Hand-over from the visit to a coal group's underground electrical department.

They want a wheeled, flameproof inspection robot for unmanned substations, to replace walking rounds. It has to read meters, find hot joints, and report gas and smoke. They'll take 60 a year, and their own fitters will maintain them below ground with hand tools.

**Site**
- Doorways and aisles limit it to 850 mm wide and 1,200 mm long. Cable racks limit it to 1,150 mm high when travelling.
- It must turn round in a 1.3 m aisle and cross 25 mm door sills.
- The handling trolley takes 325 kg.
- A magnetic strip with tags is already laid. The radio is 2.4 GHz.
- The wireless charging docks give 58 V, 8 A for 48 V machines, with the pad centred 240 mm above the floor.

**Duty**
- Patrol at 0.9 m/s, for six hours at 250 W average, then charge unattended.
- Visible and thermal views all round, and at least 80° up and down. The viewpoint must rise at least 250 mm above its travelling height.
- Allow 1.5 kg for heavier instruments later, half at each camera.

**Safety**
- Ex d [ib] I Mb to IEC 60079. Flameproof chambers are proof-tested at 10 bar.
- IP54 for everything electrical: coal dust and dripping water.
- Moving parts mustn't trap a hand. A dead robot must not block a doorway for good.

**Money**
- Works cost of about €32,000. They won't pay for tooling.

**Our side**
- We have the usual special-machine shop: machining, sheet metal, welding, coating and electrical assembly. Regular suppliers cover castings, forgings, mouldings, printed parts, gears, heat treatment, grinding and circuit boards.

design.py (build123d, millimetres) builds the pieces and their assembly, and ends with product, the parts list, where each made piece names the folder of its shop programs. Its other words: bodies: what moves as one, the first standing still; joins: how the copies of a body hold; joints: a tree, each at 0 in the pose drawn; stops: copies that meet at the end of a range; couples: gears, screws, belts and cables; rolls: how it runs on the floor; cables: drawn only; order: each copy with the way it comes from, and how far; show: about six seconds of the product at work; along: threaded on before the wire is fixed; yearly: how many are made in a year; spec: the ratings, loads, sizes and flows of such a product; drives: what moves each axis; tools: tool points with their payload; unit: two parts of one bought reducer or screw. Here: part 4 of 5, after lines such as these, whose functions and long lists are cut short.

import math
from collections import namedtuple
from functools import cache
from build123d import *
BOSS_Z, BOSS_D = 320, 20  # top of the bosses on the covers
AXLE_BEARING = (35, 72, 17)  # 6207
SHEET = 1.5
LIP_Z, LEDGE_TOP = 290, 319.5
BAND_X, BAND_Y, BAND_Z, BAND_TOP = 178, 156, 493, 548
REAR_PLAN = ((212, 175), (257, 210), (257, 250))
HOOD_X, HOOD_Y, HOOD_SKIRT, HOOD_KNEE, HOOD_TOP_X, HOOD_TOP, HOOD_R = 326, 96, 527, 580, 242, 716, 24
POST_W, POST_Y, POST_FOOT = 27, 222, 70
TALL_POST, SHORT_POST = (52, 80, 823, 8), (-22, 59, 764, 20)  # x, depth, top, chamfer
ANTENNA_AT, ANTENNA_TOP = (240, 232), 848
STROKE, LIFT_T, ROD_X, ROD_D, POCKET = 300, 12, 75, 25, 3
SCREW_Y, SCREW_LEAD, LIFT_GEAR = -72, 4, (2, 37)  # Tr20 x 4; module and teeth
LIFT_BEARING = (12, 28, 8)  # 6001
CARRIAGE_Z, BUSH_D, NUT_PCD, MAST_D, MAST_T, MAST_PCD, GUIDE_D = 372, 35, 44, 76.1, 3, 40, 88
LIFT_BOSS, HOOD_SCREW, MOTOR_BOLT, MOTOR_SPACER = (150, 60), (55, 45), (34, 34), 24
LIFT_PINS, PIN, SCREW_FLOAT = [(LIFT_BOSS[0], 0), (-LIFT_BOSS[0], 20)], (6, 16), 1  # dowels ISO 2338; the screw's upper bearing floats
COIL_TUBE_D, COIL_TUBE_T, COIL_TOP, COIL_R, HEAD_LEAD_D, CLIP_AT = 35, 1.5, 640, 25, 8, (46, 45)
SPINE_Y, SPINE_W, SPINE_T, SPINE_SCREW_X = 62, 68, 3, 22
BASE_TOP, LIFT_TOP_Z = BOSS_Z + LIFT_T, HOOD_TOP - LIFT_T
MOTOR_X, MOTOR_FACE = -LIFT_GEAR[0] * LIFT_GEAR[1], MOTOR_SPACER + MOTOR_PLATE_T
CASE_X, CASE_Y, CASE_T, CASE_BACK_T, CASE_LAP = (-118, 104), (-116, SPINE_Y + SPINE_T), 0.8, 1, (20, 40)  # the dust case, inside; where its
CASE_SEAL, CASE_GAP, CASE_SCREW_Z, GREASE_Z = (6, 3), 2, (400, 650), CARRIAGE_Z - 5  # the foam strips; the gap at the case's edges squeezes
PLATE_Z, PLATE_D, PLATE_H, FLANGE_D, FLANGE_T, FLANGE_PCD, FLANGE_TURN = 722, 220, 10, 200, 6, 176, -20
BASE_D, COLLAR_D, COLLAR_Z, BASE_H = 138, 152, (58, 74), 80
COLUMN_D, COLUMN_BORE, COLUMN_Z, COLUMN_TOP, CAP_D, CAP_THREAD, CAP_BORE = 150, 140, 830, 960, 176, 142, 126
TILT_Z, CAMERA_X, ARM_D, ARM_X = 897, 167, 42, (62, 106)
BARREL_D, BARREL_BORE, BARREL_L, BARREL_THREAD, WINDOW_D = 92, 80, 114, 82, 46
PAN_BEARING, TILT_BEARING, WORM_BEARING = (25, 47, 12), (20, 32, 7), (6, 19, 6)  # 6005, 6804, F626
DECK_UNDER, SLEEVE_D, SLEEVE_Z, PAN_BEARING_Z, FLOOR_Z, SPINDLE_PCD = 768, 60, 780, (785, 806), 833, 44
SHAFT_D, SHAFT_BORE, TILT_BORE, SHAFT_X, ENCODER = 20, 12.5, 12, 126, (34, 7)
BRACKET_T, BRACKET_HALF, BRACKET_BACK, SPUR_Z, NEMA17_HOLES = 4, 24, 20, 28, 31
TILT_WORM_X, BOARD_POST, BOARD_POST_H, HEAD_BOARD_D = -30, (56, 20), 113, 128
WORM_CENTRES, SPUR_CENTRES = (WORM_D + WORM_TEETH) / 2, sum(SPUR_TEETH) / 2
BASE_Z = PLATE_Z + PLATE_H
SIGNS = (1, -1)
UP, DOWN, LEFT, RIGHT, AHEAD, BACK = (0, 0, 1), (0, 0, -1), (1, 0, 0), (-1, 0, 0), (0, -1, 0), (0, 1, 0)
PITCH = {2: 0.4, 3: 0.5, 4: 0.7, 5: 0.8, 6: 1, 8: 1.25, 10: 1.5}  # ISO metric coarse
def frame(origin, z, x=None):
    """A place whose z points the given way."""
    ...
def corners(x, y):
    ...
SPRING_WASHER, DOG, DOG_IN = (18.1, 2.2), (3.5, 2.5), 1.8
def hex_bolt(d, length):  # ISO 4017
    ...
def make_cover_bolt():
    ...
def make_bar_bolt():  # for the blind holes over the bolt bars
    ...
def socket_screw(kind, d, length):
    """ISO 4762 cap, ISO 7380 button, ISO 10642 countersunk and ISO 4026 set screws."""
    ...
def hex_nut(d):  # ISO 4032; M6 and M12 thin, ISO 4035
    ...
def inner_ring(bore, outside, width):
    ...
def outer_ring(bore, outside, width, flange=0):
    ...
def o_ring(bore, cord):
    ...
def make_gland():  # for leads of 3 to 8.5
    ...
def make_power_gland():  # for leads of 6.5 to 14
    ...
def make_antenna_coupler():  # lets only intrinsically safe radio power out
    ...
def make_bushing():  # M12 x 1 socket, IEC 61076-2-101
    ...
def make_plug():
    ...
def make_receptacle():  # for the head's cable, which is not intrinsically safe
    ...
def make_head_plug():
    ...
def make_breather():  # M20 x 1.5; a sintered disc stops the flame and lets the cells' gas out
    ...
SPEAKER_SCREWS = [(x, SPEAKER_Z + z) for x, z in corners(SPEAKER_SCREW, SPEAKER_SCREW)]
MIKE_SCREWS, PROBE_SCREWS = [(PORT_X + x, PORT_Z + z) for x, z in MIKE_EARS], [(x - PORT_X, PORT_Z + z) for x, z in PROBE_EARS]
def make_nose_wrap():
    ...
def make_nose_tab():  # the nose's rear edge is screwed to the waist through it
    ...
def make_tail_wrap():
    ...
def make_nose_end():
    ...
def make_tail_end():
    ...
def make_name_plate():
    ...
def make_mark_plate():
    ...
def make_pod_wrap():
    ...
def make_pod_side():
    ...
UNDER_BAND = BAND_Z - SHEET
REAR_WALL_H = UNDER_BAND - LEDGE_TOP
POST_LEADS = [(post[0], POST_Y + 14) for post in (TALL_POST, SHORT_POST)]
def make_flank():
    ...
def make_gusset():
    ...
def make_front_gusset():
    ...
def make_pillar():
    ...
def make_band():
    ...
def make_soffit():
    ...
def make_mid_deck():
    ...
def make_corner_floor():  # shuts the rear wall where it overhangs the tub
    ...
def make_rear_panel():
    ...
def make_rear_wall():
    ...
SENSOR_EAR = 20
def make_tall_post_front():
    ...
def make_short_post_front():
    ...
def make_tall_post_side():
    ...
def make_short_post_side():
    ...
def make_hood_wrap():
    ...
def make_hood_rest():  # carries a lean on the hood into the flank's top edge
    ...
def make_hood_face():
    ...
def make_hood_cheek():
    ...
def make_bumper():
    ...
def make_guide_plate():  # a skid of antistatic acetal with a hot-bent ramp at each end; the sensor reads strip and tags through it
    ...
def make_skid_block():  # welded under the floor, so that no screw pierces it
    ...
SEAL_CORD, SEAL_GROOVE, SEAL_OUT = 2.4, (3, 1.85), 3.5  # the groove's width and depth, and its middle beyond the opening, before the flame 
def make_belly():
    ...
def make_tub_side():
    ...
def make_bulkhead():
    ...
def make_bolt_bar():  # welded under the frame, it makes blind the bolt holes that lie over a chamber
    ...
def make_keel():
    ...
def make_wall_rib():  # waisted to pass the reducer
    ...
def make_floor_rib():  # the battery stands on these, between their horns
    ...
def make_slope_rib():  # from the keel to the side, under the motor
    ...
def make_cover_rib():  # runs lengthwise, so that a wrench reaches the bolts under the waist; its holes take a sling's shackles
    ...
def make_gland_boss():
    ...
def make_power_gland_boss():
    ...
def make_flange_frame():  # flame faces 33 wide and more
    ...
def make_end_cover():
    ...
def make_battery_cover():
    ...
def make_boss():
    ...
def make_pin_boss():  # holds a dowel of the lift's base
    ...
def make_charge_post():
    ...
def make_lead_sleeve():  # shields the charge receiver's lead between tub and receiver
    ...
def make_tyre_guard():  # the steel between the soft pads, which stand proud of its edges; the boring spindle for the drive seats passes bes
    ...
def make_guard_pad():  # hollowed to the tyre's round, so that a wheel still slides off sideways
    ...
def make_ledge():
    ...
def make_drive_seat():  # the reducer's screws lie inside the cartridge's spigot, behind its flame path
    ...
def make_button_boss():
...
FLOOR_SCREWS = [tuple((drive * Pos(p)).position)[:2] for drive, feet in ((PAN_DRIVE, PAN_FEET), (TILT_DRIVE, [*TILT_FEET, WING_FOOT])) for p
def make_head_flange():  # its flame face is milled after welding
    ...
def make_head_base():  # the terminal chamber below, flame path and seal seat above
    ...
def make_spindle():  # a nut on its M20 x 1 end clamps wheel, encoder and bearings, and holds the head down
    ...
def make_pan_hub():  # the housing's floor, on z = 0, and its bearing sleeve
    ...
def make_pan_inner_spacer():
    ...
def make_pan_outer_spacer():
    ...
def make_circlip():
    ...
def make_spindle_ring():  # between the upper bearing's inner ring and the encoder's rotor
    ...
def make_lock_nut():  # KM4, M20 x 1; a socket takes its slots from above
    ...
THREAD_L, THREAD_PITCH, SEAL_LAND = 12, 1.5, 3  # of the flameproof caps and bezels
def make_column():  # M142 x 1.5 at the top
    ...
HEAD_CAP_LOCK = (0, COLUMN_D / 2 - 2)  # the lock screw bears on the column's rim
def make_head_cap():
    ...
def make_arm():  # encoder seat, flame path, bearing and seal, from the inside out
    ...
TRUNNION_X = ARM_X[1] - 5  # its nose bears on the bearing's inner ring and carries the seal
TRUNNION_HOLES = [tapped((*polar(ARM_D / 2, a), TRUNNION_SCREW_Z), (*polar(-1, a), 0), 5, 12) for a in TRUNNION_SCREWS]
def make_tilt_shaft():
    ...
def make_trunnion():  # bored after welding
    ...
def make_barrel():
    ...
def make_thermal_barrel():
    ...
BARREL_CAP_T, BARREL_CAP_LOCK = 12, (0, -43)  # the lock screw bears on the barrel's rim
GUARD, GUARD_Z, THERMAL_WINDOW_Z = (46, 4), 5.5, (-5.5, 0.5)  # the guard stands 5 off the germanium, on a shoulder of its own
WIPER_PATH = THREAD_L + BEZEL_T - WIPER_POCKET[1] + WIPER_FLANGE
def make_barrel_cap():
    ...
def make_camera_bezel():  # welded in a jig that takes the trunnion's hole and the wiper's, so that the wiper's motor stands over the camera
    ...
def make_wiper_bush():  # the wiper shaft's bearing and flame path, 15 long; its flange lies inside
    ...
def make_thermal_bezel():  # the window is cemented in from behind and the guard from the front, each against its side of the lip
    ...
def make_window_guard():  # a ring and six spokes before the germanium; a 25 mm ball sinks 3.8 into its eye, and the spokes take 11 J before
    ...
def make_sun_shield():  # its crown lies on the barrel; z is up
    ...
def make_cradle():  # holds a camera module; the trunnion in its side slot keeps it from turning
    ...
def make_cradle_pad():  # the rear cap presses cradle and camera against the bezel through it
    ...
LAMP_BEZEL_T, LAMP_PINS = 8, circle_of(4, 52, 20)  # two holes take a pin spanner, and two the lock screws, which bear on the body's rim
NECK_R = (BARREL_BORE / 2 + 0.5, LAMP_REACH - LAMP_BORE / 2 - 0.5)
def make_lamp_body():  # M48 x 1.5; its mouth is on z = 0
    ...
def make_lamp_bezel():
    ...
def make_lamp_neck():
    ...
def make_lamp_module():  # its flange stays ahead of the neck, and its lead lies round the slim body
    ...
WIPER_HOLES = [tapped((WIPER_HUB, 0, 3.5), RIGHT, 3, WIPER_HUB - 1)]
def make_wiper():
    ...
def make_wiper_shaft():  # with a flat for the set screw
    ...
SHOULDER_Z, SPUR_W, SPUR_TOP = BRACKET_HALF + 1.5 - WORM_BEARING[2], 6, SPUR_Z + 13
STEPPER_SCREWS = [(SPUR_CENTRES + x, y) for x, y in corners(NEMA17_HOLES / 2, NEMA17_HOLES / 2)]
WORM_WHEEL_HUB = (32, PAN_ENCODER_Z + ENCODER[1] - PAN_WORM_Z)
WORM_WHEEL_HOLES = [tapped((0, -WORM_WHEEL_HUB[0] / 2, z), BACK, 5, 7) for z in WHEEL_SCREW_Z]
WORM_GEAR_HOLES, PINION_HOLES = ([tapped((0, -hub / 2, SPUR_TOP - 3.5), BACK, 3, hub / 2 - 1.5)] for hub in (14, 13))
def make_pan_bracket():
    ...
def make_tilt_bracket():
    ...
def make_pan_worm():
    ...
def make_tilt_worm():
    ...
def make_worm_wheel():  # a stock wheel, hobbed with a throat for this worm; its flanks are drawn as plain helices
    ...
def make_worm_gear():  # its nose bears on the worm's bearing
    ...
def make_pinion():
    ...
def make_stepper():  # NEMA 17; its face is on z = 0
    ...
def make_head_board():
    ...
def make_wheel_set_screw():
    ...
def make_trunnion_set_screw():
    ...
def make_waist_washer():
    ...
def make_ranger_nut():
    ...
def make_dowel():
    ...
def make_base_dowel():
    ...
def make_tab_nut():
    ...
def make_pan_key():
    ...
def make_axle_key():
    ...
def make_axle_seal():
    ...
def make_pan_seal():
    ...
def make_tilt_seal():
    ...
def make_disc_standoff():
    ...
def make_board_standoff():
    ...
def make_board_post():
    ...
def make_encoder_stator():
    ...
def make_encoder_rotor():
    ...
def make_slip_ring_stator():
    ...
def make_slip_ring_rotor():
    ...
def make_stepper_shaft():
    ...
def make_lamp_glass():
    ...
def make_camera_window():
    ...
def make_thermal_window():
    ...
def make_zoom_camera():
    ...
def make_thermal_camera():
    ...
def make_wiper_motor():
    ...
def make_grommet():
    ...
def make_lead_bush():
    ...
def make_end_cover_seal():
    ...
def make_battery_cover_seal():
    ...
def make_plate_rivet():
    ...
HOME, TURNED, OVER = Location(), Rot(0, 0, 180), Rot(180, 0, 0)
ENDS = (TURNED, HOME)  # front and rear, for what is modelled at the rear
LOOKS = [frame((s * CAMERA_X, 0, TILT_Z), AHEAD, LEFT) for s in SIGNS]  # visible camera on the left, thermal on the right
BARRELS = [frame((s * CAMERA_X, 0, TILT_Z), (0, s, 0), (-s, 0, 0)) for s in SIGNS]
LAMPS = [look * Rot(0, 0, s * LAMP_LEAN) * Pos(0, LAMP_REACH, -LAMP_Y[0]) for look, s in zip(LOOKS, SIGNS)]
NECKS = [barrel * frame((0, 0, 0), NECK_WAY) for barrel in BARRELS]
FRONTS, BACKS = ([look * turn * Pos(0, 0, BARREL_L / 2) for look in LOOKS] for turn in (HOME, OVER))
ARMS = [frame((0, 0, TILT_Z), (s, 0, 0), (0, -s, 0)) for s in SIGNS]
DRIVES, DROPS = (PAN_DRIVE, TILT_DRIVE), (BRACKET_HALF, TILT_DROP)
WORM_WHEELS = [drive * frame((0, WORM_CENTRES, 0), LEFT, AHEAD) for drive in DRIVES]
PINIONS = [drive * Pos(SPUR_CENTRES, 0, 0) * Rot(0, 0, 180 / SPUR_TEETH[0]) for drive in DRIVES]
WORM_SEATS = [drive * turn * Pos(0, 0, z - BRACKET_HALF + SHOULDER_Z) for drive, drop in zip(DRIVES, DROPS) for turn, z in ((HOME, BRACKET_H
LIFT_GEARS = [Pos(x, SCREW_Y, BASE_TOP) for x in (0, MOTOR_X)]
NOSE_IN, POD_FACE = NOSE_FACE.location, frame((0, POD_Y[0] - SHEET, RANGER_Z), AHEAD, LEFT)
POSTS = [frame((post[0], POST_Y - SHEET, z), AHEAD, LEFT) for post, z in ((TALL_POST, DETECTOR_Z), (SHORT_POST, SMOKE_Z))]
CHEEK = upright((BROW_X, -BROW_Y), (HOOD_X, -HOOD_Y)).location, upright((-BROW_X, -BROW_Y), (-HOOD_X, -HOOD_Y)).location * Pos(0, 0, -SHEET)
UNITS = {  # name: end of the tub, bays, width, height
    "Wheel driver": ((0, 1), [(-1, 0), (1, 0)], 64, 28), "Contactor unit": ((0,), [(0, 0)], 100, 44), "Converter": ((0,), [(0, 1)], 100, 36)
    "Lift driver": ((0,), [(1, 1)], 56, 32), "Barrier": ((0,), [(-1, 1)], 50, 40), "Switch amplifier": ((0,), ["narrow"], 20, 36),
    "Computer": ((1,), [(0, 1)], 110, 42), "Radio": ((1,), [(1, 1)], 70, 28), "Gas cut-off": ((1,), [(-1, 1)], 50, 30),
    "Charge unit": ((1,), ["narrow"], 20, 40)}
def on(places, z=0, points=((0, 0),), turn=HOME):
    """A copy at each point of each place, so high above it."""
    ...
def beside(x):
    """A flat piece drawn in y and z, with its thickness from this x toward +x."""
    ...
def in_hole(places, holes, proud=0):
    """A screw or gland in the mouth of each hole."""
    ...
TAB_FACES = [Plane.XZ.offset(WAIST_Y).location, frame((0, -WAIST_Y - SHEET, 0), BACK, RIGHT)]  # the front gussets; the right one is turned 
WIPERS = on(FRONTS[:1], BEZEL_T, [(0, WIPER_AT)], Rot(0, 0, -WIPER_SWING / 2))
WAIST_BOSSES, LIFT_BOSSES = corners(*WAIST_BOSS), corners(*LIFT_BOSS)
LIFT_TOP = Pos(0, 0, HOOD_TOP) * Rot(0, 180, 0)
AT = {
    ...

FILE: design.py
    "Nose screw": on([NOSE_IN], SHEET, SPEAKER_SCREWS + MIKE_SCREWS), "Probe screw": on([NOSE_IN], SHEET, PROBE_SCREWS),
    "Flank": [HOME, TURNED], "Pillar": [HOME, TURNED], "Band": [HOME, TURNED], "Soffit": [TURNED * Pos(0, 0, UNDER_BAND)], "Mid deck": [Pos(0, 0, UNDER_BAND)],
    "Gusset": [TURNED * face for face in TAB_FACES[::-1]],
    "Rear wall": on([HOME], UNDER_BAND - REAR_WALL_H / 2) + on([HOME], UNDER_BAND - REAR_WALL_H / 2, turn=Rot(0, 180, 0)),
    "Rear panel": [frame((0, REAR_PLAN[2][1] + SHEET, 0), AHEAD, LEFT)], "Hood rest": on(ENDS, BAND_TOP),
    "Corner floor": [Pos(0, 0, LEDGE_TOP - SHEET), Pos(0, 0, LEDGE_TOP) * Rot(0, 180, 0)],
    "Tall post front": [Pos(TALL_POST[0], 0, 0)], "Short post front": [Pos(SHORT_POST[0], 0, 0)],
    **{name: [beside(post[0] + POST_W / 2), beside(post[0] - POST_W / 2 - SHEET)]
       for name, post in (("Tall post side", TALL_POST), ("Short post side", SHORT_POST))},
    "Gas detector": POSTS[:1], "Smoke sensor": on(POSTS[1:], -SHEET, turn=OVER),
    "Post screw": on(POSTS[:1], -SHEET, [(0, s * SENSOR_EAR) for s in SIGNS], OVER) + on(POSTS[1:], 0, [(0, s * SENSOR_EAR) for s in SIGNS]),
    "Grommet": on([HOME], UNDER_BAND, POST_LEADS), "Antenna": [Pos(*ANTENNA_AT, BAND_Z)], "Antenna nut": [Pos(*ANTENNA_AT, UNDER_BAND) * OVER],
    "Hood wrap": [HOME], "Hood face": [HOME, TURNED], "Hood cheek": [end * cheek for end in (HOME, TURNED) for cheek in CHEEK],
    "Hood screw": on([HOME], HOOD_TOP + SHEET, corners(*HOOD_SCREW)),

    "Lift base": [Pos(0, 0, BOSS_Z)], "Lift screw": on([HOME], BASE_TOP, LIFT_BOSSES) + on([HOME], BASE_Z, MAST_SCREWS),
    "Guide rod": on([HOME], BASE_TOP - POCKET, RODS), "Coil tube": [Pos(0, 0, BOSS_Z)], "Cable clip": [Pos(*CLIP_AT, BASE_TOP)],
    "Clip screw": [Pos(*CLIP_SCREW, BASE_TOP + 1.6)],
    "Base dowel": on([HOME], BOSS_Z - PIN[1] / 2, LIFT_PINS) + on([HOME], BASE_Z - PIN[1], [MAST_PIN]) + on([HOME], BASE_Z + FLANGE_T - PIN[1], HEAD_PINS),
    "Rod screw": on([HOME], BOSS_Z, RODS, OVER) + on([HOME], HOOD_TOP, RODS), "Lift top": [LIFT_TOP], "Guide ring": [Pos(0, 0, HOOD_TOP)],
    "Ring screw": on([HOME], PLATE_Z - 0.05, RING_SCREWS), "Mast O-ring": [Pos(0, 0, PLUG_TOP - SEAL_GROOVE[1] / 2)],
    "Head O-ring": [Pos(0, 0, BASE_Z - SEAL_GROOVE[1] / 2)],
    **{f"Lift bearing {part}": [Pos(0, SCREW_Y, z) for z in (BASE_TOP - LIFT_BEARING[2], LIFT_TOP_Z)] for part in ("inner", "outer")},
    "Lead screw": LIFT_GEARS[:1], "Lead nut": [Pos(0, SCREW_Y, CARRIAGE_Z)], "Nut screw": on([HOME], CARRIAGE_Z + LIFT_T, NUT_SCREWS),
    "Lift gear": LIFT_GEARS,
    "Gear set screw": in_hole(LIFT_GEARS, LIFT_GEAR_HOLES, -1.5), "Lift motor": on(LIFT_GEARS[1:], MOTOR_FACE), "Lift motor shaft": LIFT_GEARS[1:],
    "Motor plate": on(LIFT_GEARS[1:], MOTOR_SPACER),
    "Motor spacer": on([HOME], BASE_TOP, MOTOR_BOLTS), "Motor screw": on([HOME], BASE_TOP + MOTOR_FACE + 6, MOTOR_BOLTS),
    "Carriage": [Pos(0, 0, CARRIAGE_Z)], "Guide bush": on([HOME], CARRIAGE_Z, RODS), "Mast": [Pos(0, 0, CARRIAGE_Z)], "Mast plug": [Pos(0, 0, PLUG_TOP)],
    "Lift plate": [Pos(0, 0, PLATE_Z)],
    "Spine": [HOME], "Spine foot screw": on([HOME], BASE_TOP + SPINE_T, SPINE_FOOT), "Spine top screw": on([HOME], LIFT_TOP_Z - SPINE_T, SPINE_HEAD, OVER),
    "Limit switch": [frame((0, SPINE_Y, z), BACK) for z in SWITCH_Z],
    "Lift case": [HOME], "Case back": [HOME], "Floor seal": [Pos(0, 0, BASE_TOP)], "Roof seal": [Pos(0, 0, HOOD_TOP - CASE_SEAL[1])],
    "Case bush": [Pos(CLIP_AT[0], CASE_Y[1], BASE_TOP)], "Case nut": on(in_hole([HOME], CASE_BACK_HOLES), -CASE_BACK_T, turn=OVER),
    "Case screw": [frame((x, CASE_Y[1] + CASE_BACK_T, z), BACK) for x, z in SPINE_CASE_SCREWS] + in_hole([HOME], CASE_BACK_HOLES, CASE_T),
    "Motor grommet": [frame((MOTOR_X, CASE_Y[0], TERMINAL_Z), AHEAD)], "Grease plug": [frame((0, CASE_Y[0], GREASE_Z), AHEAD)],
    "Scraper": [Pos(0, 0, SCRAPER_Z)], "Contact mat": [Pos(0, 0, HOOD_TOP + SHEET)],

    "Head flange": [Pos(0, 0, BASE_Z)], "Head base": [Pos(0, 0, BASE_Z)], "Head screw": on([HOME], BASE_Z + FLANGE_T, HEAD_BOLTS),
    "Spindle": [Pos(0, 0, DECK_UNDER)], "Pan key": [Pos(0, 0, DECK_UNDER) * PAN_KEY_AT], "Lock nut": [Pos(0, 0, LOCK_NUT_Z)],
    "Earth screw": in_hole([Pos(0, 0, BASE_Z)], SIDE_HOLES[:1]), "Base screw": in_hole([Pos(0, 0, BASE_Z)], SIDE_HOLES[1:]),
    "Spindle screw": on([HOME], DECK_UNDER - 6, SPINDLE_SCREWS, OVER), "Pan seal": [Pos(0, 0, BASE_Z + BASE_H - 8)], "Pan hub": [Pos(0, 0, FLOOR_Z)],
    "Column": [Pos(0, 0, COLUMN_Z)], **{f"Pan bearing {part}": [Pos(0, 0, z) for z in PAN_BEARING_Z] for part in ("inner", "outer")},
    **{f"Pan {part} spacer": [Pos(0, 0, PAN_BEARING_Z[0] + PAN_BEARING[2])] for part in ("inner", "outer")}, "Circlip": [Pos(0, 0, PAN_BEARING_Z[0] - 1.75)],
    "Spindle ring": [Pos(0, 0, PAN_BEARING_TOP)], "Dowel": on([HOME], FLOOR_Z + BRACKET_T - 10, FLOOR_PINS),
    **{f"Encoder {part}": [Pos(0, 0, PAN_ENCODER_Z), *on(ARMS[:1], ARM_X[0])] for part in ("stator", "rotor")},
    "Slip ring stator": [Pos(0, 0, SPINDLE_TOP)], "Slip ring rotor": [Pos(0, 0, SPINDLE_TOP)], "Arm": on(ARMS, ARM_X[0]),
    **{f"Tilt bearing {part}": on(ARMS, TRUNNION_X - TILT_BEARING[2]) for part in ("inner", "outer")}, "Tilt seal": on(ARMS, TRUNNION_X + 0.5),
    "Tilt shaft": [frame((0, 0, TILT_Z), LEFT, UP)],
    "Pan bracket": DRIVES[:1], "Tilt bracket": DRIVES[1:], "Pan worm": DRIVES[:1], "Tilt worm": DRIVES[1:], "Worm wheel": WORM_WHEELS, "Worm gear": DRIVES,
    "Pinion": PINIONS,
    "Worm bearing inner": WORM_SEATS, "Worm bearing outer": WORM_SEATS, "Worm nut": on(WORM_SEATS[1::2], WORM_BEARING[2]) + on(DRIVES, SPUR_TOP),
    "Stepper": on(DRIVES, BRACKET_HALF - BRACKET_T, [(SPUR_CENTRES, 0)]), "Stepper shaft": on(PINIONS, BRACKET_HALF - BRACKET_T - 30),
    "Stepper screw": on(DRIVES, BRACKET_HALF, STEPPER_SCREWS), "Spur set screw": in_hole(DRIVES, WORM_GEAR_HOLES) + in_hole(PINIONS, PINION_HOLES),
    "Wheel set screw": in_hole(WORM_WHEELS[1:], WORM_WHEEL_HOLES, 8 - DOG_IN - (WORM_WHEEL_HUB[0] - SHAFT_D) / 2),
    "Bracket screw": on([HOME], FLOOR_Z + BRACKET_T, FLOOR_SCREWS), "Board post": on([HOME], FLOOR_Z, corners(*BOARD_POST)),
    "Head board": [Pos(0, 0, FLOOR_Z + BOARD_POST_H)], "Head cap": [Pos(0, 0, COLUMN_TOP)], "Cap O-ring": [Pos(0, 0, COLUMN_TOP - 1.5)],
    "Cap lock screw": [Pos(*HEAD_CAP_LOCK, COLUMN_TOP + 10)], "Lock screw": on(BACKS, 8, [BARREL_CAP_LOCK]) + on(LAMPS, 8, LAMP_PINS[1::2]),
    "Barrel": BARRELS[:1], "Thermal barrel": BARRELS[1:], "Trunnion": on(ARMS, TRUNNION_X),
    "Trunnion set screw": in_hole(on(ARMS, TRUNNION_X), TRUNNION_HOLES, 12 - DOG_IN - (ARM_D - SHAFT_D) / 2),
    "Sun shield": [Pos(s * CAMERA_X, 0, TILT_Z + BARREL_D / 2) for s in SIGNS],
    "Lamp neck": NECKS, "Lead bush": on(NECKS, NECK_R[0] - 3), "Lamp body": LAMPS, "Lamp module": LAMPS, "Lamp bezel": LAMPS, "Lamp glass": on(LAMPS, -2),
    "Lamp O-ring": on(LAMPS, -1.5),
    "Camera bezel": FRONTS[:1], "Thermal bezel": FRONTS[1:], "Barrel cap": BACKS, "Barrel O-ring": on(BACKS, -1.5), "Camera window": FRONTS[:1],
    "Thermal window": on(FRONTS[1:], THERMAL_WINDOW_Z[0]),
    "Window guard": on(FRONTS[1:], GUARD_Z), "Cradle": LOOKS, "Cradle pad": on(LOOKS, THREAD_L - BARREL_L / 2), "Zoom camera": LOOKS[:1],
    "Thermal camera": LOOKS[1:],
    **{name: on(WIPERS, -WIPER_PATH) for name in ("Wiper motor", "Wiper shaft", "Wiper bush")}, "Wiper": WIPERS,
    "Wiper set screw": in_hole(WIPERS, WIPER_HOLES),
}


def placed(piece, places):
    return [place * piece for place in places]


if __name__ == "__main__":
    assembly = Compound(children=[
        *placed(make_belly(), AT["Belly"]),  # Belly
        *placed(make_tub_side(), AT["Tub side"]),  # Tub side
        *placed(make_bulkhead(), AT["Bulkhead"]),  # Bulkhead
        *placed(make_ledge(), AT["Ledge"]),  # Ledge
        *placed(make_drive_seat(), AT["Drive seat"]),  # Drive seat
        *placed(make_button_boss(), AT["Button boss"]),  # Button boss
        *placed(socket_screw("ISO4762", 3, 5), AT["Button screw"]),  # Button screw
        *placed(make_keel(), AT["Keel"]),  # Keel
        *placed(make_wall_rib(), AT["Wall rib"]),  # Wall rib
        *placed(make_floor_rib(), AT["Floor rib"]),  # Floor rib
        *placed(make_slope_rib(), AT["Slope rib"]),  # Slope rib
        *placed(make_bolt_bar(), AT["Bolt bar"]),  # Bolt bar
        *placed(make_gland_boss(), AT["Gland boss"]),  # Gland boss
        *placed(make_power_gland_boss(), AT["Power gland boss"]),  # Power gland boss
        *placed(make_cover_rib(), AT["Cover rib"]),  # Cover rib
        *placed(make_flange_frame(), AT["Flange frame"]),  # Flange frame
        *placed(make_end_cover(), AT["End cover"]),  # End cover
        *placed(make_end_cover_seal(), AT["End cover seal"]),  # End cover seal
        *placed(make_battery_cover(), AT["Battery cover"]),  # Battery cover
        *placed(make_battery_cover_seal(), AT["Battery cover seal"]),  # Battery cover seal
        *placed(make_cover_bolt(), AT["Cover bolt"]),  # Cover bolt
        *placed(make_bar_bolt(), AT["Bar bolt"]),  # Bar bolt
        *placed(make_breather(), AT["Breather"]),  # Breather
        *placed(make_boss(), AT["Boss"]),  # Boss
        *placed(make_pin_boss(), AT["Pin boss"]),  # Pin boss
        *placed(make_charge_post(), AT["Charge post"]),  # Charge post
        *placed(make_lead_sleeve(), AT["Lead sleeve"]),  # Lead sleeve
        *placed(make_tyre_guard(), AT["Tyre guard"]),  # Tyre guard
        *placed(make_guard_pad(), AT["Guard pad"]),  # Guard pad
        *placed(make_gland(), AT["Gland"]),  # Gland
        *placed(make_power_gland(), AT["Power gland"]),  # Power gland
        *placed(make_antenna_coupler(), AT["Antenna coupler"]),  # Antenna coupler
        *placed(make_bushing(), AT["Bushing"]),  # Bushing
        *placed(make_plug(), AT["Plug"]),  # Plug
        *placed(make_receptacle(), AT["Receptacle"]),  # Receptacle
        *placed(make_head_plug(), AT["Head plug"]),  # Head plug
        *placed(make_reducer(), AT["Reducer"]),  # Reducer
        *placed(make_reducer_output(), AT["Reducer output"]),  # Reducer output
        *placed(make_wheel_motor(), AT["Wheel motor"]),  # Wheel motor
        *placed(make_wheel_brake(), AT["Wheel brake"]),  # Wheel brake
        *placed(make_wheel_encoder(), AT["Wheel encoder"]),  # Wheel encoder
        *placed(socket_screw("ISO4762", 6, 16), AT["Reducer screw"]),  # Reducer screw
        *placed(make_cartridge(), AT["Cartridge"]),  # Cartridge
        *placed(o_ring(117.6, 2.4), AT["Cartridge O-ring"]),  # Cartridge O-ring
        *placed(hex_bolt(8, 16), AT["Cartridge bolt"]),  # Cartridge bolt
        *placed(make_axle(), AT["Axle"]),  # Axle
        *placed(make_coupling(), AT["Coupling"]),  # Coupling
        *placed(socket_screw("ISO4026", 6, 12), AT["Coupling set screw"]),  # Coupling set screw
        *placed(make_axle_key(), AT["Axle key"]),  # Axle key
        *placed(inner_ring(*AXLE_BEARING), AT["Axle bearing inner"]),  # Axle bearing inner
        *placed(outer_ring(*AXLE_BEARING), AT["Axle bearing outer"]),  # Axle bearing outer
        *placed(make_inner_spacer(), AT["Inner spacer"]),  # Inner spacer
        *placed(make_outer_spacer(), AT["Outer spacer"]),  # Outer spacer
        *placed(make_bearing_cap(), AT["Bearing cap"]),  # Bearing cap
        *placed(make_axle_seal(), AT["Axle seal"]),  # Axle seal
        *placed(socket_screw("ISO4762", 5, 16), AT["Cap screw"]),  # Cap screw
        *placed(make_hub(), AT["Hub"]),  # Hub
        *placed(make_end_washer(), AT["End washer"]),  # End washer
        *placed(hex_bolt(10, 25), AT["Axle bolt"]),  # Axle bolt
        *placed(make_rim(), AT["Rim"]),  # Rim
        *placed(make_wheel_web(), AT["Wheel web"]),  # Wheel web
        *placed(make_tyre(), AT["Tyre"]),  # Tyre
        *placed(hex_bolt(10, 16), AT["Wheel bolt"]),  # Wheel bolt
        *placed(make_disc_standoff(), AT["Disc standoff"]),  # Disc standoff
        *placed(make_wheel_disc(), AT["Wheel disc"]),  # Wheel disc
        *placed(socket_screw("ISO4762", 5, 8), AT["Disc screw"]),  # Disc screw
        *placed(make_battery(), AT["Battery"]),  # Battery
        *placed(make_battery_strap(), AT["Battery strap"]),  # Battery strap
        *placed(make_tray(), AT["Tray"]),  # Tray
        *placed(make_battery_pad(), AT["Battery pad"]),  # Battery pad
        *placed(socket_screw("ISO4762", 5, 12), AT["Tray screw"]),  # Tray screw
        *placed(socket_screw("ISO4762", 5, 8), AT["Strap screw"]),  # Strap screw
        *placed(tray_unit(*UNITS["Wheel driver"][2:]), AT["Wheel driver"]),  # Wheel driver
        *placed(tray_unit(*UNITS["Contactor unit"][2:]), AT["Contactor unit"]),  # Contactor unit
        *placed(tray_unit(*UNITS["Converter"][2:]), AT["Converter"]),  # Converter
        *placed(tray_unit(*UNITS["Lift driver"][2:]), AT["Lift driver"]),  # Lift driver
        *placed(tray_unit(*UNITS["Gas cut-off"][2:]), AT["Gas cut-off"]),  # Gas cut-off
        *placed(tray_unit(*UNITS["Computer"][2:]), AT["Computer"]),  # Computer
        *placed(tray_unit(*UNITS["Radio"][2:]), AT["Radio"]),  # Radio
        *placed(tray_unit(*UNITS["Barrier"][2:]), AT["Barrier"]),  # Barrier
        *placed(tray_unit(*UNITS["Switch amplifier"][2:]), AT["Switch amplifier"]),  # Switch amplifier
        *placed(tray_unit(*UNITS["Charge unit"][2:]), AT["Charge unit"]),  # Charge unit
        *placed(socket_screw("ISO4762", 4, 8), AT["Unit screw"]),  # Unit screw

        *placed(make_board_standoff(), AT["Board standoff"]),  # Board standoff
        *placed(make_control_board(), AT["Control board"]),  # Control board
        *placed(socket_screw("ISO4762", 3, 6), AT["Board screw"]),  # Board screw
        *placed(make_stop_button(), AT["Stop button"]),  # Stop button
        *placed(make_main_switch(), AT["Main switch"]),  # Main switch
        *placed(make_junction_box(), AT["Junction box"]),  # Junction box
        *placed(socket_screw("ISO4762", 6, 10), AT["Boss screw"]),  # Boss screw
        *placed(make_waist_washer(), AT["Waist washer"]),  # Waist washer
        *placed(make_charge_receiver(), AT["Charge receiver"]),  # Charge receiver
        *placed(make_bumper(), AT["Bumper"]),  # Bumper
        *placed(socket_screw("ISO7380", 4, 6), AT["Bumper screw"]),  # Bumper screw
        *placed(make_skid_block(), AT["Skid block"]),  # Skid block
        *placed(make_guide_plate(), AT["Guide plate"]),  # Guide plate
        *placed(make_guide_sensor(), AT["Guide sensor"]),  # Guide sensor
        *placed(socket_screw("ISO10642", 5, 16), AT["Guide screw"]),  # Guide screw
        *placed(make_nose_wrap(), AT["Nose wrap"]),  # Nose wrap
        *placed(make_nose_end(), AT["Nose end"]),  # Nose end
        *placed(make_nose_tab(), AT["Nose tab"]),  # Nose tab
        *placed(make_tab_nut(), AT["Tab nut"]),  # Tab nut
        *placed(socket_screw("ISO7380", 4, 8), AT["Tab screw"]),  # Tab screw
        *placed(make_pod_wrap(), AT["Pod wrap"]),  # Pod wrap
        *placed(make_pod_side(), AT["Pod side"]),  # Pod side
        *placed(make_tail_wrap(), AT["Tail wrap"]),  # Tail wrap
        *placed(make_tail_end(), AT["Tail end"]),  # Tail end
        *placed(socket_screw("ISO7380", 4, 8), AT["Lip screw"]),  # Lip screw
        *placed(make_name_plate(), AT["Name plate"]),  # Name plate
        *placed(make_mark_plate(), AT["Mark plate"]),  # Mark plate
        *placed(make_plate_rivet(), AT["Plate rivet"]),  # Plate rivet
        *placed(make_ranger(), AT["Ranger"]),  # Ranger
        *placed(make_ranger_nut(), AT["Ranger nut"]),  # Ranger nut
        *placed(socket_screw("ISO7380", 3, 5), AT["Drain screw"]),  # Drain screw
        *placed(socket_screw("ISO10642", 3, 8), AT["Ranger screw"]),  # Ranger screw
        *placed(make_speaker(), AT["Speaker"]),  # Speaker
        *placed(make_microphone(), AT["Microphone"]),  # Microphone
        *placed(make_thermometer(), AT["Thermometer"]),  # Thermometer
        *placed(socket_screw("ISO4762", 4, 8), AT["Nose screw"]),  # Nose screw
        *placed(socket_screw("ISO4762", 3, 8), AT["Probe screw"]),  # Probe screw
        *placed(make_flank(), AT["Flank"]),  # Flank
        *placed(make_pillar(), AT["Pillar"]),  # Pillar
        *placed(make_band(), AT["Band"]),  # Band
        *placed(make_soffit(), AT["Soffit"]),  # Soffit
        *placed(make_mid_deck(), AT["Mid deck"]),  # Mid deck
        *placed(make_gusset(), AT["Gusset"]),  # Gusset
        *placed(make_front_gusset(), AT["Front gusset"]),  # Front gusset
        *placed(make_rear_wall(), AT["Rear wall"]),  # Rear wall
        *placed(make_rear_panel(), AT["Rear panel"]),  # Rear panel
        *placed(make_hood_rest(), AT["Hood rest"]),  # Hood rest
        *placed(make_corner_floor(), AT["Corner floor"]),  # Corner floor
        *placed(make_tall_post_front(), AT["Tall post front"]),  # Tall post front
        *placed(make_short_post_front(), AT["Short post front"]),  # Short post front
        *placed(make_tall_post_side(), AT["Tall post side"]),  # Tall post side
        *placed(make_short_post_side(), AT["Short post side"]),  # Short post side
        *placed(make_gas_detector(), AT["Gas detector"]),  # Gas detector
        *placed(make_smoke_sensor(), AT["Smoke sensor"]),  # Smoke sensor
        *placed(socket_screw("ISO7380", 3, 8), AT["Post screw"]),  # Post screw
        *placed(make_grommet(), AT["Grommet"]),  # Grommet
        *placed(make_antenna(), AT["Antenna"]),  # Antenna
        *placed(hex_nut(12), AT["Antenna nut"]),  # Antenna nut
        *placed(make_hood_wrap(), AT["Hood wrap"]),  # Hood wrap
        *placed(make_hood_face(), AT["Hood face"]),  # Hood face
        *placed(make_hood_cheek(), AT["Hood cheek"]),  # Hood cheek
        *placed(socket_screw("ISO7380", 5, 10), AT["Hood screw"]),  # Hood screw
        *placed(make_lift_base(), AT["Lift base"]),  # Lift base
        *placed(make_base_dowel(), AT["Base dowel"]),  # Base dowel
        *placed(make_coil_tube(), AT["Coil tube"]),  # Coil tube
        *placed(make_cable_clip(), AT["Cable clip"]),  # Cable clip
        *placed(socket_screw("ISO4762", 5, 10), AT["Clip screw"]),  # Clip screw
        *placed(socket_screw("ISO4762", 6, 20), AT["Lift screw"]),  # Lift screw
        *placed(make_guide_rod(), AT["Guide rod"]),  # Guide rod
        *placed(socket_screw("ISO10642", 8, 20), AT["Rod screw"]),  # Rod screw
        *placed(make_lift_top(), AT["Lift top"]),  # Lift top
        *placed(make_guide_ring(), AT["Guide ring"]),  # Guide ring
        *placed(socket_screw("ISO10642", 4, 16), AT["Ring screw"]),  # Ring screw
        *placed(o_ring(49.6, 2.4), AT["Mast O-ring"]),  # Mast O-ring
        *placed(o_ring(139.6, 2.4), AT["Head O-ring"]),  # Head O-ring
        *placed(inner_ring(*LIFT_BEARING), AT["Lift bearing inner"]),  # Lift bearing inner
        *placed(outer_ring(*LIFT_BEARING), AT["Lift bearing outer"]),  # Lift bearing outer
        *placed(make_lead_screw(), AT["Lead screw"]),  # Lead screw
        *placed(make_lead_nut(), AT["Lead nut"]),  # Lead nut
        *placed(socket_screw("ISO4762", 5, 20), AT["Nut screw"]),  # Nut screw
        *placed(make_lift_gear(), AT["Lift gear"]),  # Lift gear
        *placed(socket_screw("ISO4026", 4, 6), AT["Gear set screw"]),  # Gear set screw
        *placed(make_lift_motor(), AT["Lift motor"]),  # Lift motor
        *placed(make_lift_motor_shaft(), AT["Lift motor shaft"]),  # Lift motor shaft
        *placed(make_motor_spacer(), AT["Motor spacer"]),  # Motor spacer
        *placed(make_motor_plate(), AT["Motor plate"]),  # Motor plate
        *placed(socket_screw("ISO7380", 6, 45), AT["Motor screw"]),  # Motor screw
        *placed(make_carriage(), AT["Carriage"]),  # Carriage
        *placed(make_guide_bush(), AT["Guide bush"]),  # Guide bush
        *placed(make_mast(), AT["Mast"]),  # Mast
        *placed(make_mast_plug(), AT["Mast plug"]),  # Mast plug
        *placed(make_lift_plate(), AT["Lift plate"]),  # Lift plate
        *placed(make_spine(), AT["Spine"]),  # Spine
        *placed(socket_screw("ISO4762", 5, 10), AT["Spine foot screw"]),  # Spine foot screw
        *placed(socket_screw("ISO4762", 5, 10), AT["Spine top screw"]),  # Spine top screw
        *placed(make_limit_switch(), AT["Limit switch"]),  # Limit switch
        *placed(make_lift_case(), AT["Lift case"]),  # Lift case
        *placed(make_case_back(), AT["Case back"]),  # Case back
        *placed(make_floor_seal(), AT["Floor seal"]),  # Floor seal
        *placed(make_roof_seal(), AT["Roof seal"]),  # Roof seal
        *placed(make_case_bush(), AT["Case bush"]),  # Case bush
        *placed(make_tab_nut(), AT["Case nut"]),  # Case nut
        *placed(socket_screw("ISO7380", 4, 6), AT["Case screw"]),  # Case screw
        *placed(make_motor_grommet(), AT["Motor grommet"]),  # Motor grommet
        *placed(make_grease_plug(), AT["Grease plug"]),  # Grease plug
        *placed(make_scraper(), AT["Scraper"]),  # Scraper
        *placed(make_contact_mat(), AT["Contact mat"]),  # Contact mat
        *placed(make_head_flange(), AT["Head flange"]),  # Head flange
        *placed(make_head_base(), AT["Head base"]),  # Head base
        *placed(hex_bolt(8, 16), AT["Head screw"]),  # Head screw
        *placed(socket_screw("ISO4762", 8, 10), AT["Earth screw"]),  # Earth screw
        *placed(socket_screw("ISO7380", 4, 6), AT["Base screw"]),  # Base screw
        *placed(make_spindle(), AT["Spindle"]),  # Spindle
        *placed(socket_screw("ISO4762", 5, 14), AT["Spindle screw"]),  # Spindle screw
        *placed(make_pan_seal(), AT["Pan seal"]),  # Pan seal
        *placed(make_pan_hub(), AT["Pan hub"]),  # Pan hub
        *placed(make_column(), AT["Column"]),  # Column
        *placed(inner_ring(*PAN_BEARING), AT["Pan bearing inner"]),  # Pan bearing inner
        *placed(outer_ring(*PAN_BEARING), AT["Pan bearing outer"]),  # Pan bearing outer
        *placed(make_pan_inner_spacer(), AT["Pan inner spacer"]),  # Pan inner spacer
        *placed(make_pan_outer_spacer(), AT["Pan outer spacer"]),  # Pan outer spacer
        *placed(make_circlip(), AT["Circlip"]),  # Circlip
        *placed(make_spindle_ring(), AT["Spindle ring"]),  # Spindle ring
        *placed(make_pan_key(), AT["Pan key"]),  # Pan key
        *placed(make_lock_nut(), AT["Lock nut"]),  # Lock nut
        *placed(make_dowel(), AT["Dowel"]),  # Dowel
        *placed(make_encoder_stator(), AT["Encoder stator"]),  # Encoder stator
        *placed(make_encoder_rotor(), AT["Encoder rotor"]),  # Encoder rotor
        *placed(make_slip_ring_stator(), AT["Slip ring stator"]),  # Slip ring stator
        *placed(make_slip_ring_rotor(), AT["Slip ring rotor"]),  # Slip ring rotor
        *placed(make_arm(), AT["Arm"]),  # Arm
        *placed(inner_ring(*TILT_BEARING), AT["Tilt bearing inner"]),  # Tilt bearing inner
        *placed(outer_ring(*TILT_BEARING), AT["Tilt bearing outer"]),  # Tilt bearing outer
        *placed(make_tilt_seal(), AT["Tilt seal"]),  # Tilt seal
        *placed(make_tilt_shaft(), AT["Tilt shaft"]),  # Tilt shaft
        *placed(make_pan_bracket(), AT["Pan bracket"]),  # Pan bracket
        *placed(make_tilt_bracket(), AT["Tilt bracket"]),  # Tilt bracket
        *placed(make_pan_worm(), AT["Pan worm"]),  # Pan worm
        *placed(make_tilt_worm(), AT["Tilt worm"]),  # Tilt worm
        *placed(make_worm_wheel(), AT["Worm wheel"]),  # Worm wheel
        *placed(make_worm_gear(), AT["Worm gear"]),  # Worm gear
        *placed(make_pinion(), AT["Pinion"]),  # Pinion
        *placed(inner_ring(*WORM_BEARING), AT["Worm bearing inner"]),  # Worm bearing inner
        *placed(outer_ring(*WORM_BEARING, 22), AT["Worm bearing outer"]),  # Worm bearing outer
        *placed(hex_nut(6), AT["Worm nut"]),  # Worm nut
        *placed(make_stepper(), AT["Stepper"]),  # Stepper
        *placed(make_stepper_shaft(), AT["Stepper shaft"]),  # Stepper shaft
        *placed(socket_screw("ISO4762", 3, 8), AT["Stepper screw"]),  # Stepper screw
        *placed(socket_screw("ISO4026", 3, 4), AT["Spur set screw"]),  # Spur set screw
        *placed(make_wheel_set_screw(), AT["Wheel set screw"]),  # Wheel set screw
        *placed(socket_screw("ISO4762", 5, 10), AT["Bracket screw"]),  # Bracket screw
        *placed(make_board_post(), AT["Board post"]),  # Board post
        *placed(make_head_board(), AT["Head board"]),  # Head board
        *placed(make_head_cap(), AT["Head cap"]),  # Head cap
        *placed(o_ring(139, 2), AT["Cap O-ring"]),  # Cap O-ring
        *placed(socket_screw("ISO4026", 4, 10), AT["Cap lock screw"]),  # Cap lock screw
        *placed(make_barrel(), AT["Barrel"]),  # Barrel
        *placed(make_thermal_barrel(), AT["Thermal barrel"]),  # Thermal barrel
        *placed(make_trunnion(), AT["Trunnion"]),  # Trunnion
        *placed(make_trunnion_set_screw(), AT["Trunnion set screw"]),  # Trunnion set screw
        *placed(make_sun_shield(), AT["Sun shield"]),  # Sun shield
        *placed(make_lamp_neck(), AT["Lamp neck"]),  # Lamp neck
        *placed(make_lead_bush(), AT["Lead bush"]),  # Lead bush
        *placed(make_lamp_body(), AT["Lamp body"]),  # Lamp body
        *placed(make_lamp_module(), AT["Lamp module"]),  # Lamp module
        *placed(make_lamp_bezel(), AT["Lamp bezel"]),  # Lamp bezel
        *placed(make_lamp_glass(), AT["Lamp glass"]),  # Lamp glass
        *placed(o_ring(45, 2), AT["Lamp O-ring"]),  # Lamp O-ring
        *placed(make_camera_bezel(), AT["Camera bezel"]),  # Camera bezel
        *placed(make_thermal_bezel(), AT["Thermal bezel"]),  # Thermal bezel
        *placed(make_barrel_cap(), AT["Barrel cap"]),  # Barrel cap
        *placed(o_ring(79, 2), AT["Barrel O-ring"]),  # Barrel O-ring
        *placed(socket_screw("ISO4026", 3, 8), AT["Lock screw"]),  # Lock screw
        *placed(make_camera_window(), AT["Camera window"]),  # Camera window
        *placed(make_thermal_window(), AT["Thermal window"]),  # Thermal window
        *placed(make_window_guard(), AT["Window guard"]),  # Window guard
        *placed(make_cradle(), AT["Cradle"]),  # Cradle
        *placed(make_cradle_pad(), AT["Cradle pad"]),  # Cradle pad
        *placed(make_zoom_camera(), AT["Zoom camera"]),  # Zoom camera
        *placed(make_thermal_camera(), AT["Thermal camera"]),  # Thermal camera
        *placed(make_wiper_motor(), AT["Wiper motor"]),  # Wiper motor
        *placed(make_wiper_bush(), AT["Wiper bush"]),  # Wiper bush
        *placed(make_wiper_shaft(), AT["Wiper shaft"]),  # Wiper shaft
        *placed(make_wiper(), AT["Wiper"]),  # Wiper
        *placed(socket_screw("ISO4026", 3, 4), AT["Wiper set screw"]),  # Wiper set screw
    ])


# ---------------------------------------------------------------- the product

def of(piece, *numbers):
    """The names of a piece's copies: all, or those numbered."""
    return [f"{piece}-{n}" for n in numbers or range(1, len(AT[piece]) + 1)]


def every(*pieces):
    return [copy for piece in pieces for copy in of(piece)]


def share(k, *pieces):
    """What wheel k (0 to 3) has of these pieces."""
    return [copy for piece in pieces for copy in of(piece)[k * len(AT[piece]) // 4:(k + 1) * len(AT[piece]) // 4]]


def own_way(copy, way=UP):
    """A direction of the copy's own axes, in the product's."""
    piece, _, number = copy.rpartition("-")
    place = AT[piece][int(number) - 1]
    return tuple(round(v, 4) for v in (place * Pos(way)).position - place.position)


def put(copies, way=UP, travel=60, own=True):
    """Steps that bring these copies in, each along its own axis, or all from one side of the product."""
    sides = {}
    for copy in of(copies) if isinstance(copies, str) else copies:
        sides.setdefault(own_way(copy, way) if own else way, []).append(copy)
    return [{"put": some, "from": side, "travel": travel} for side, some in sides.items()]


def led(copies, travel, then):
    """A step that brings these copies in from one side, then so far along their own axis."""
    return [{"put": list(copies), "path": [tuple(travel * v for v in own_way(copies[0])), then]}]


def singly(copies, way, travel=60, own=False):
    return [step for copy in copies for step in put([copy], way, travel, own)]


def built(name, steps, way=None, travel=100, path=None):
    """A group that is built aside, then brought in."""
    return [{"group": name, "steps": steps}, {"put": ["@" + name], **({"path": path} if path else {"from": way, "travel": travel})}]


def first(*copies):
    return [{"put": list(copies)}]


def rolled_on(*copies):
    return [{"put": list(copies), "in_place": "opened"}]


def bearing(name, n):
    return [f"{name} inner-{n}", f"{name} outer-{n}"]


def joined(kind, these, those):
    """Joins pair by pair; a single copy on either side meets all on the other."""
    count = max(len(these), len(those))
    return [[these[k * len(these) // count], those[k * len(those) // count], kind] for k in range(count)]


def made(material, finish, *names, **more):
    return {name: {"folder": name.lower().replace(" ", "_"), "material": material, "finish": finish, **more} for name in names}


def bought(what, finish, material, **grams):
    return {name.replace("_", " "): {"bought": what, "finish": finish, "material": material, "grams": g} for name, g in grams.items()}


def thread(d, a, b, male=False, pitch=None):
    """A thread from a to b: points, or heights on the z axis."""
    return {"male": male, "d": d, "pitch": pitch or PITCH[d], **{k: p if isinstance(p, tuple) else (0, 0, p) for k, p in (("from", a), ("to", b))}}


def taps(d, points, z0, z1):
    return [thread(d, (*p, z0), (*p, z1)) for p in points]


BLUE, CHAMPAGNE, POLISHED, STAINLESS = "#2a62d4 paint", "#ab9c74 paint", "chrome", "stainless steel 304"
pieces = {
    **made("structural steel S355", CHAMPAGNE, "Belly", "Tub side", "Bulkhead", "Ledge", "Drive seat", "Flange frame", "End cover", "Battery cover", "Boss",
           "Keel", "Wall rib", "Floor rib", "Slope rib", "Bolt bar", "Cover rib", "Gland boss", "Power gland boss", "Pin boss", "Skid block",
           "Charge post", "Lead sleeve", "Tyre guard"),
    **made(STAINLESS, "stainless steel", "Button boss", "Mast", "Mast plug"),
    **made(STAINLESS, CHAMPAGNE, "Bumper"), **made(STAINLESS, "#6b6068 paint", "Name plate"), **made("brass C260", "brass", "Mark plate"),
    **made("steel C45", "blackened steel", "Cartridge", "Bearing cap", "Hub", "Inner spacer", "Outer spacer", "Lift gear", "Pan inner spacer",
           "Pan outer spacer", "Spindle ring"),
    **made("alloy steel 42CrMo4", "blackened steel", "Axle", "Spindle", "Tilt shaft"), **made("alloy steel 42CrMo4", "steel", "Pan worm", "Tilt worm"),
    **made("hardened shaft steel", "chrome", "Guide rod"),
    **made("mild steel S235", "black paint", "Rim", "Wheel web"), **made("mild steel S235", "#3a302c paint", "Lift plate"),
    **made("mild steel S235", "zinc steel", "Lift base", "Lift top", "Spine", "Motor spacer", "Motor plate", "Coil tube"),
    **made("steel C45", "zinc steel", "End washer"),
    **made("structural steel S355", "zinc steel", "Pan bracket", "Tilt bracket"),
    **made(STAINLESS, "stainless steel", "Carriage"),
    **made("galvanised steel DX51D", "zinc steel", "Battery strap", "Lift case", "Case back"), **made("aluminium 5052-H32", "aluminium", "Tray"),
    **made("steel DC01", "#d4d5cb paint", "Wheel disc"),
    **made("steel DC01", BLUE, "Nose wrap", "Nose end", "Pod wrap", "Pod side", "Tail wrap", "Tail end", "Flank", "Pillar", "Band", "Soffit", "Mid deck",
           "Gusset", "Rear wall", "Rear panel", "Corner floor", "Hood rest", "Tall post front", "Short post front", "Tall post side", "Short post side",
           "Hood wrap", "Hood face", "Hood cheek", "Nose tab", "Front gusset"),
    **made(STAINLESS, POLISHED, "Head flange", "Head base", "Pan hub", "Column", "Arm", "Head cap", "Barrel", "Thermal barrel", "Trunnion", "Sun shield",
           "Lamp neck", "Lamp body", "Lamp bezel", "Camera bezel", "Thermal bezel", "Barrel cap"), **made(STAINLESS, "black paint", "Window guard"),
    **made("phosphor bronze", "bronze", "Guide bush", "Wiper bush"), **made("brass C360", "brass", "Worm gear", "Pinion"),
    **made("acetal (POM)", "black plastic", "Guide ring", "Guide plate"), **made("PA12", "black plastic", "Cradle"),
    **made("FR4", "green", "Control board", "Head board"),

    **{name: {"bought": what} for name, what in {
        "Reducer screw": "ISO4762 M6x16", "Cartridge bolt": "ISO4017 M8x16", "Cap screw": "ISO4762 M5x16", "Coupling set screw": "ISO4026 M6x12",
        "Axle bolt": "ISO4017 M10x25",
        "Wheel bolt": "ISO4017 M10x16", "Disc screw": "ISO4762 M5x8", "Tray screw": "ISO4762 M5x12", "Strap screw": "ISO4762 M5x8",
        "Unit screw": "ISO4762 M4x8",
        "Board screw": "ISO4762 M3x6", "Boss screw": "ISO4762 M6x10", "Guide screw": "ISO10642 M5x16", "Waist washer": "ISO7089 M6", "Ranger nut": "CLINCH M3",
        "Ring screw": "ISO10642 M4x16", "Dowel": "ISO2338 3x10", "Lip screw": "ISO7380 M4x8", "Plate rivet": "RIVET 2x2.5", "Ranger screw": "ISO10642 M3x8",
        "Nose screw": "ISO4762 M4x8", "Probe screw": "ISO4762 M3x8", "Post screw": "ISO7380 M3x8", "Antenna nut": "ISO4035 M12", "Hood screw": "ISO7380 M5x10",
        "Lift screw": "ISO4762 M6x20", "Rod screw": "ISO10642 M8x20", "Nut screw": "ISO4762 M5x20", "Gear set screw": "ISO4026 M4x6",
        "Motor screw": "ISO7380 M6x45", "Clip screw": "ISO4762 M5x10", "Base dowel": "ISO2338 6x16", "Button screw": "ISO4762 M3x5", "Tab nut": "CLINCH M4",
        "Tab screw": "ISO7380 M4x8", "Bumper screw": "ISO7380 M4x6", "Drain screw": "ISO7380 M3x5", "Earth screw": "ISO4762 M8x10",
        "Spine foot screw": "ISO4762 M5x10", "Spine top screw": "ISO4762 M5x10", "Head screw": "ISO4017 M8x16", "Spindle screw": "ISO4762 M5x14",
        "Worm nut": "ISO4035 M6", "Base screw": "ISO7380 M4x6", "Case nut": "CLINCH M4", "Case screw": "ISO7380 M4x6",
        "Stepper screw": "ISO4762 M3x8", "Spur set screw": "ISO4026 M3x4", "Wiper set screw": "ISO4026 M3x4", "Bracket screw": "ISO4762 M5x10",
        "Mast O-ring": "ORING 49.6x2.4",
        "Head O-ring": "ORING 139.6x2.4", "Cartridge O-ring": "ORING 117.6x2.4", "Cap O-ring": "ORING 139x2",
        "Cap lock screw": "ISO4026 M4x10", "Lock screw": "ISO4026 M3x8", "Barrel O-ring": "ORING 79x2", "Lamp O-ring": "ORING 45x2"}.items()},
    **{name: {"bought": "BEARING " + number} for kind, number in (("Lift", "6001"), ("Pan", "6005"), ("Tilt", "6804"))
       for name in (f"{kind} bearing inner", f"{kind} bearing outer")},
    **bought("ball bearing 6207-2RS", "steel", "steel", Axle_bearing_inner=110, Axle_bearing_outer=180),
    **bought("flanged ball bearing F626-ZZ", "steel", "steel", Worm_bearing_inner=3, Worm_bearing_outer=6),
    **bought("right-angle planetary gearbox 50:1 with servo motor 48 V 400 W, holding brake and 2500-line encoder", "dark grey paint", "steel",
             Reducer=2830, Reducer_output=170, Wheel_motor=1200, Wheel_brake=400, Wheel_encoder=100),
    **bought("flameproof gear motor 48 V 100 W 10:1 with encoder", "dark grey paint", "steel", Lift_motor=2500, Lift_motor_shaft=60),
    **bought("lead screw Tr20x4 with flanged bronze nut and grease nipple, ends machined", "steel", "steel", Lead_screw=780),
    **bought("lead screw Tr20x4 with flanged bronze nut and grease nipple, ends machined", "bronze", "bronze", Lead_nut=270),
    **bought("stepper motor NEMA 17 24 V 1.2 A 0.4 N m", "black paint", "steel", Stepper=270, Stepper_shaft=10),
    **bought("sealed micro servo gear motor 10 mm 12 V 0.1 A 20 rpm, 5 V pulse input", "steel", "steel", Wiper_motor=11, Wiper_shaft=1),
    **bought("camera wiper arm with blade 50 mm", "black rubber", "stainless steel", Wiper=4),
    **bought("absolute ring encoder 20 x 34, 17 bit, 5 V, steel hub", "black plastic", "plastic", Encoder_stator=8, Encoder_rotor=6),
    **bought("capsule slip ring 12.4 mm, 14 ways 2 A with Ethernet", "black plastic", "plastic", Slip_ring_stator=8, Slip_ring_rotor=3),
    **bought("curved-tooth gear coupling 20 / 25, 140 N m", "steel", "steel", Coupling=620),
    **bought("feather key DIN 6885 A 8x7x20", "steel", "steel", Axle_key=8),
    **bought("solid antistatic lug tyre 330 x 100, vulcanised onto the wheel", "#2e2826 rubber", "rubber", Tyre=4500),
    **bought("lip seal 45x62x8 NBR", "black rubber", "rubber NBR", Axle_seal=18), **bought("lip seal 60x75x8 NBR", "black rubber", "rubber NBR", Pan_seal=22),
    **bought("lip seal 24x32x4 NBR", "black rubber", "rubber NBR", Tilt_seal=3),
    "Circlip": {"bought": "circlip DIN 472 47", "finish": "blackened steel", "material": "spring steel", "grams": 7, "flexible": True},
    **bought("lock nut KM4 M20x1", "steel", "steel", Lock_nut=20), **bought("feather key DIN 6885-3 6x4x14", "steel", "steel", Pan_key=2.4),
    **bought("throated worm wheel module 1, 50 teeth, bore 20 with keyway and two M5", "bronze", "phosphor bronze", Worm_wheel=215),
    **bought("hexagon bolt M10x30 8.8 with captive spring washer", "zinc steel", "steel", Cover_bolt=32),
    **bought("hexagon bolt M10x20 8.8 with captive spring washer", "zinc steel", "steel", Bar_bolt=26),
    **bought("flameproof Ex d I barrier gland M16x1.5 for cable 3 to 8.5", "brass", "brass", Gland=70),
    **bought("flameproof Ex d I barrier gland M20x1.5 for cable 6.5 to 14", "brass", "brass", Power_gland=90),
    **bought("flameproof Ex d I antenna coupler M20x1.5 with intrinsically safe 2.4 GHz output on an N socket", "stainless steel", "stainless steel",
             Antenna_coupler=120),
    **bought("flameproof Ex d I bushing M16x1.5 with potted M12 socket, 17 ways 1.5 A", "brass", "brass", Bushing=35),
    **bought("angled M12 plug, 17 ways 1.5 A", "black plastic", "plastic", Plug=20),
    **bought("flameproof Ex d I receptacle M16x1.5, 14 ways 3 A", "stainless steel", "stainless steel", Receptacle=65),
    **bought("flameproof Ex d I angled plug, 14 ways 3 A", "stainless steel", "stainless steel", Head_plug=150),
    **bought("flameproof Ex d I breather M20x1.5 with sintered flame arrester", "stainless steel", "stainless steel", Breather=55),
    **bought("P-clip for 8 mm cable, rubber lined", "zinc steel", "steel", Cable_clip=6),
    **bought("set screw ISO 4028 M5x8, dog point", "blackened steel", "steel", Wheel_set_screw=1),
    **bought("set screw ISO 4028 M5x12, dog point", "stainless steel", "stainless steel", Trunnion_set_screw=1.3),
    **bought("adhesive foam pad 60 x 30 x 6", "black rubber", "foam", Battery_pad=2),
    **bought("adhesive foam ring 66 x 78 x 3", "black rubber", "foam", Cradle_pad=1),
    **bought("adhesive pad of antistatic, flame-retardant cellular rubber 210 x 108, cut hollow to 169 radius", "black rubber", "foam", Guard_pad=80),
    **bought("rubber grommet 14 x 1.5, bore 5", "black rubber", "rubber EPDM", Grommet=2),
    **bought("rubber grommet 40 x 0.8, bore 36", "black rubber", "rubber EPDM", Motor_grommet=3),
    **bought("blind rubber grommet 20 x 0.8", "black rubber", "rubber EPDM", Grease_plug=2),
    **bought("adhesive EPDM foam strip 6 x 3, 810 long", "black rubber", "foam", Roof_seal=2),
    **bought("adhesive EPDM foam strip 6 x 3, 720 long", "black rubber", "foam", Floor_seal=2),
    **bought("adhesive EPDM foam cable bush 24 x 16 x 8, slit, bore 8", "black rubber", "foam", Case_bush=1),
    **bought("rod scraper 76x84x4 polyurethane", "black rubber", "rubber", Scraper=5),
    **bought("pressure-sensitive contact mat ISO 13856, ring 120 x 216 x 3, antistatic, NAMUR 8 V, trips at 20 N", "black rubber", "rubber NBR", Contact_mat=95),
    **bought("lead bush cast in polyurethane potting compound", "black rubber", "rubber", Lead_bush=1),
    **bought("O-ring 462 x 2.4 NBR", "black rubber", "rubber NBR", End_cover_seal=8),
    **bought("O-ring 400 x 2.4 NBR", "black rubber", "rubber NBR", Battery_cover_seal=7),
    **bought("hexagon standoff M5x12", "brass", "brass", Disc_standoff=5),
    **bought("hexagon standoff M3x8", "brass", "brass", Board_standoff=2), **bought("hexagon standoff M3x113", "brass", "brass", Board_post=24),
    **bought("LiFePO4 battery 48 V 40 Ah with protection, thermistor, CAN, intrinsically safe on-off input, 80 A main and 15 A charge fuses at its sockets",
             "#24507a plastic", "plastic", Battery=19000),
    **bought("servo driver 48 V 25 A peak, CAN, with brake output", "black paint", "aluminium", Wheel_driver=260),
    **bought("motor driver 48 V 6 A peak, CAN, with encoder and limit switch inputs", "black paint", "aluminium", Lift_driver=200),
    **bought("contactor unit 48 V 100 A with 50 A main fuse and branch fuses", "grey plastic", "plastic", Contactor_unit=600),
    **bought("DC converter 48 V to 24 V 150 W", "aluminium", "aluminium", Converter=450),
    **bought("methane cut-off unit 24 V with standby cell, two intrinsically safe 12 V sensor ports, two trip contacts and RS485", "grey paint", "aluminium",
             **{"Gas_cut-off": 220}),
    **bought("fanless navigation computer 24 V 20 W", "aluminium", "aluminium", Computer=550),
    **bought("wireless router 24 V 5 W", "grey paint", "aluminium", Radio=200),
    **bought("intrinsic safety barrier 24 V to 12 V 9 W, with isolated RS485 and audio ports on Ethernet", "yellow plastic", "plastic", Barrier=220),
    **bought("three-channel NAMUR switch amplifier 24 V, intrinsically safe 8.2 V inputs", "green plastic", "plastic", Switch_amplifier=130),
    **bought("intrinsically safe junction box", "grey paint", "stainless steel", Junction_box=300),
    **bought("encapsulated Ex mb I wireless charge receiver 58 V 8 A, antistatic", "black plastic", "plastic", Charge_receiver=700),
    **bought("charge unit 60 V with 10 A fuse, ideal blocking diode and two-pole relay", "grey plastic", "plastic", Charge_unit=150),
    **bought("flameproof mushroom stop button M20, 2 NC 24 V 3 A", POLISHED, "stainless steel", Stop_button=160),
    **bought("flameproof key switch M20, 2 NO 60 V 2 A", "stainless steel", "stainless steel", Main_switch=130),
    **bought("inductive switch M12x1 NAMUR 8 V, 4 mm range, with lock nut", "steel", "brass", Limit_switch=20),
    **bought("intrinsically safe infrared obstacle sensor 12 V 1 W, RS485", "black plastic", "plastic", Ranger=90),
    **bought("intrinsically safe loudspeaker 12 V 3 W", "#3c3a2c paint", "steel", Speaker=380),
    **bought("intrinsically safe microphone 12 V with foot", POLISHED, "stainless steel", Microphone=140),
    **bought("intrinsically safe infrared thermometer 12 V with flange, RS485", "stainless steel", "stainless steel", Thermometer=70),
    **bought("intrinsically safe potted magnetic guide sensor 12 V 1 W, range 60 mm, with tag reader, RS485", "black plastic", "plastic", Guide_sensor=300),
    **bought("intrinsically safe gas detector CH4 CO O2 H2S 12 V 1 W", "black plastic", "plastic", Gas_detector=160),
    **bought("intrinsically safe smoke and climate sensor 12 V", "dark grey plastic", "plastic", Smoke_sensor=70),
    **bought("rod antenna 2.4 GHz, antistatic, on a sprung M12 foot", "#4a4644 plastic", "plastic", Antenna=170),
    **bought("zoom camera module 1080p 30x 12 V 5 W", "black paint", "aluminium", Zoom_camera=260),
    **bought("thermal camera module 384 x 288 12 V 2 W", "black paint", "aluminium", Thermal_camera=220),
    **bought("LED lamp module 24 V 5 W with reflector", "#d8b040 paint", "aluminium", Lamp_module=110),
    **bought("toughened glass disc 38 x 6", "clear", "glass", Lamp_glass=17),
    **bought("stepped toughened sight glass 46 / 52", "clear", "glass", Camera_window=50),
    **bought("germanium window 52 x 6", "#2c2c28 paint", "glass", Thermal_window=68),
}
SENSOR_EARS = [(0, s * SENSOR_EAR) for s in SIGNS]
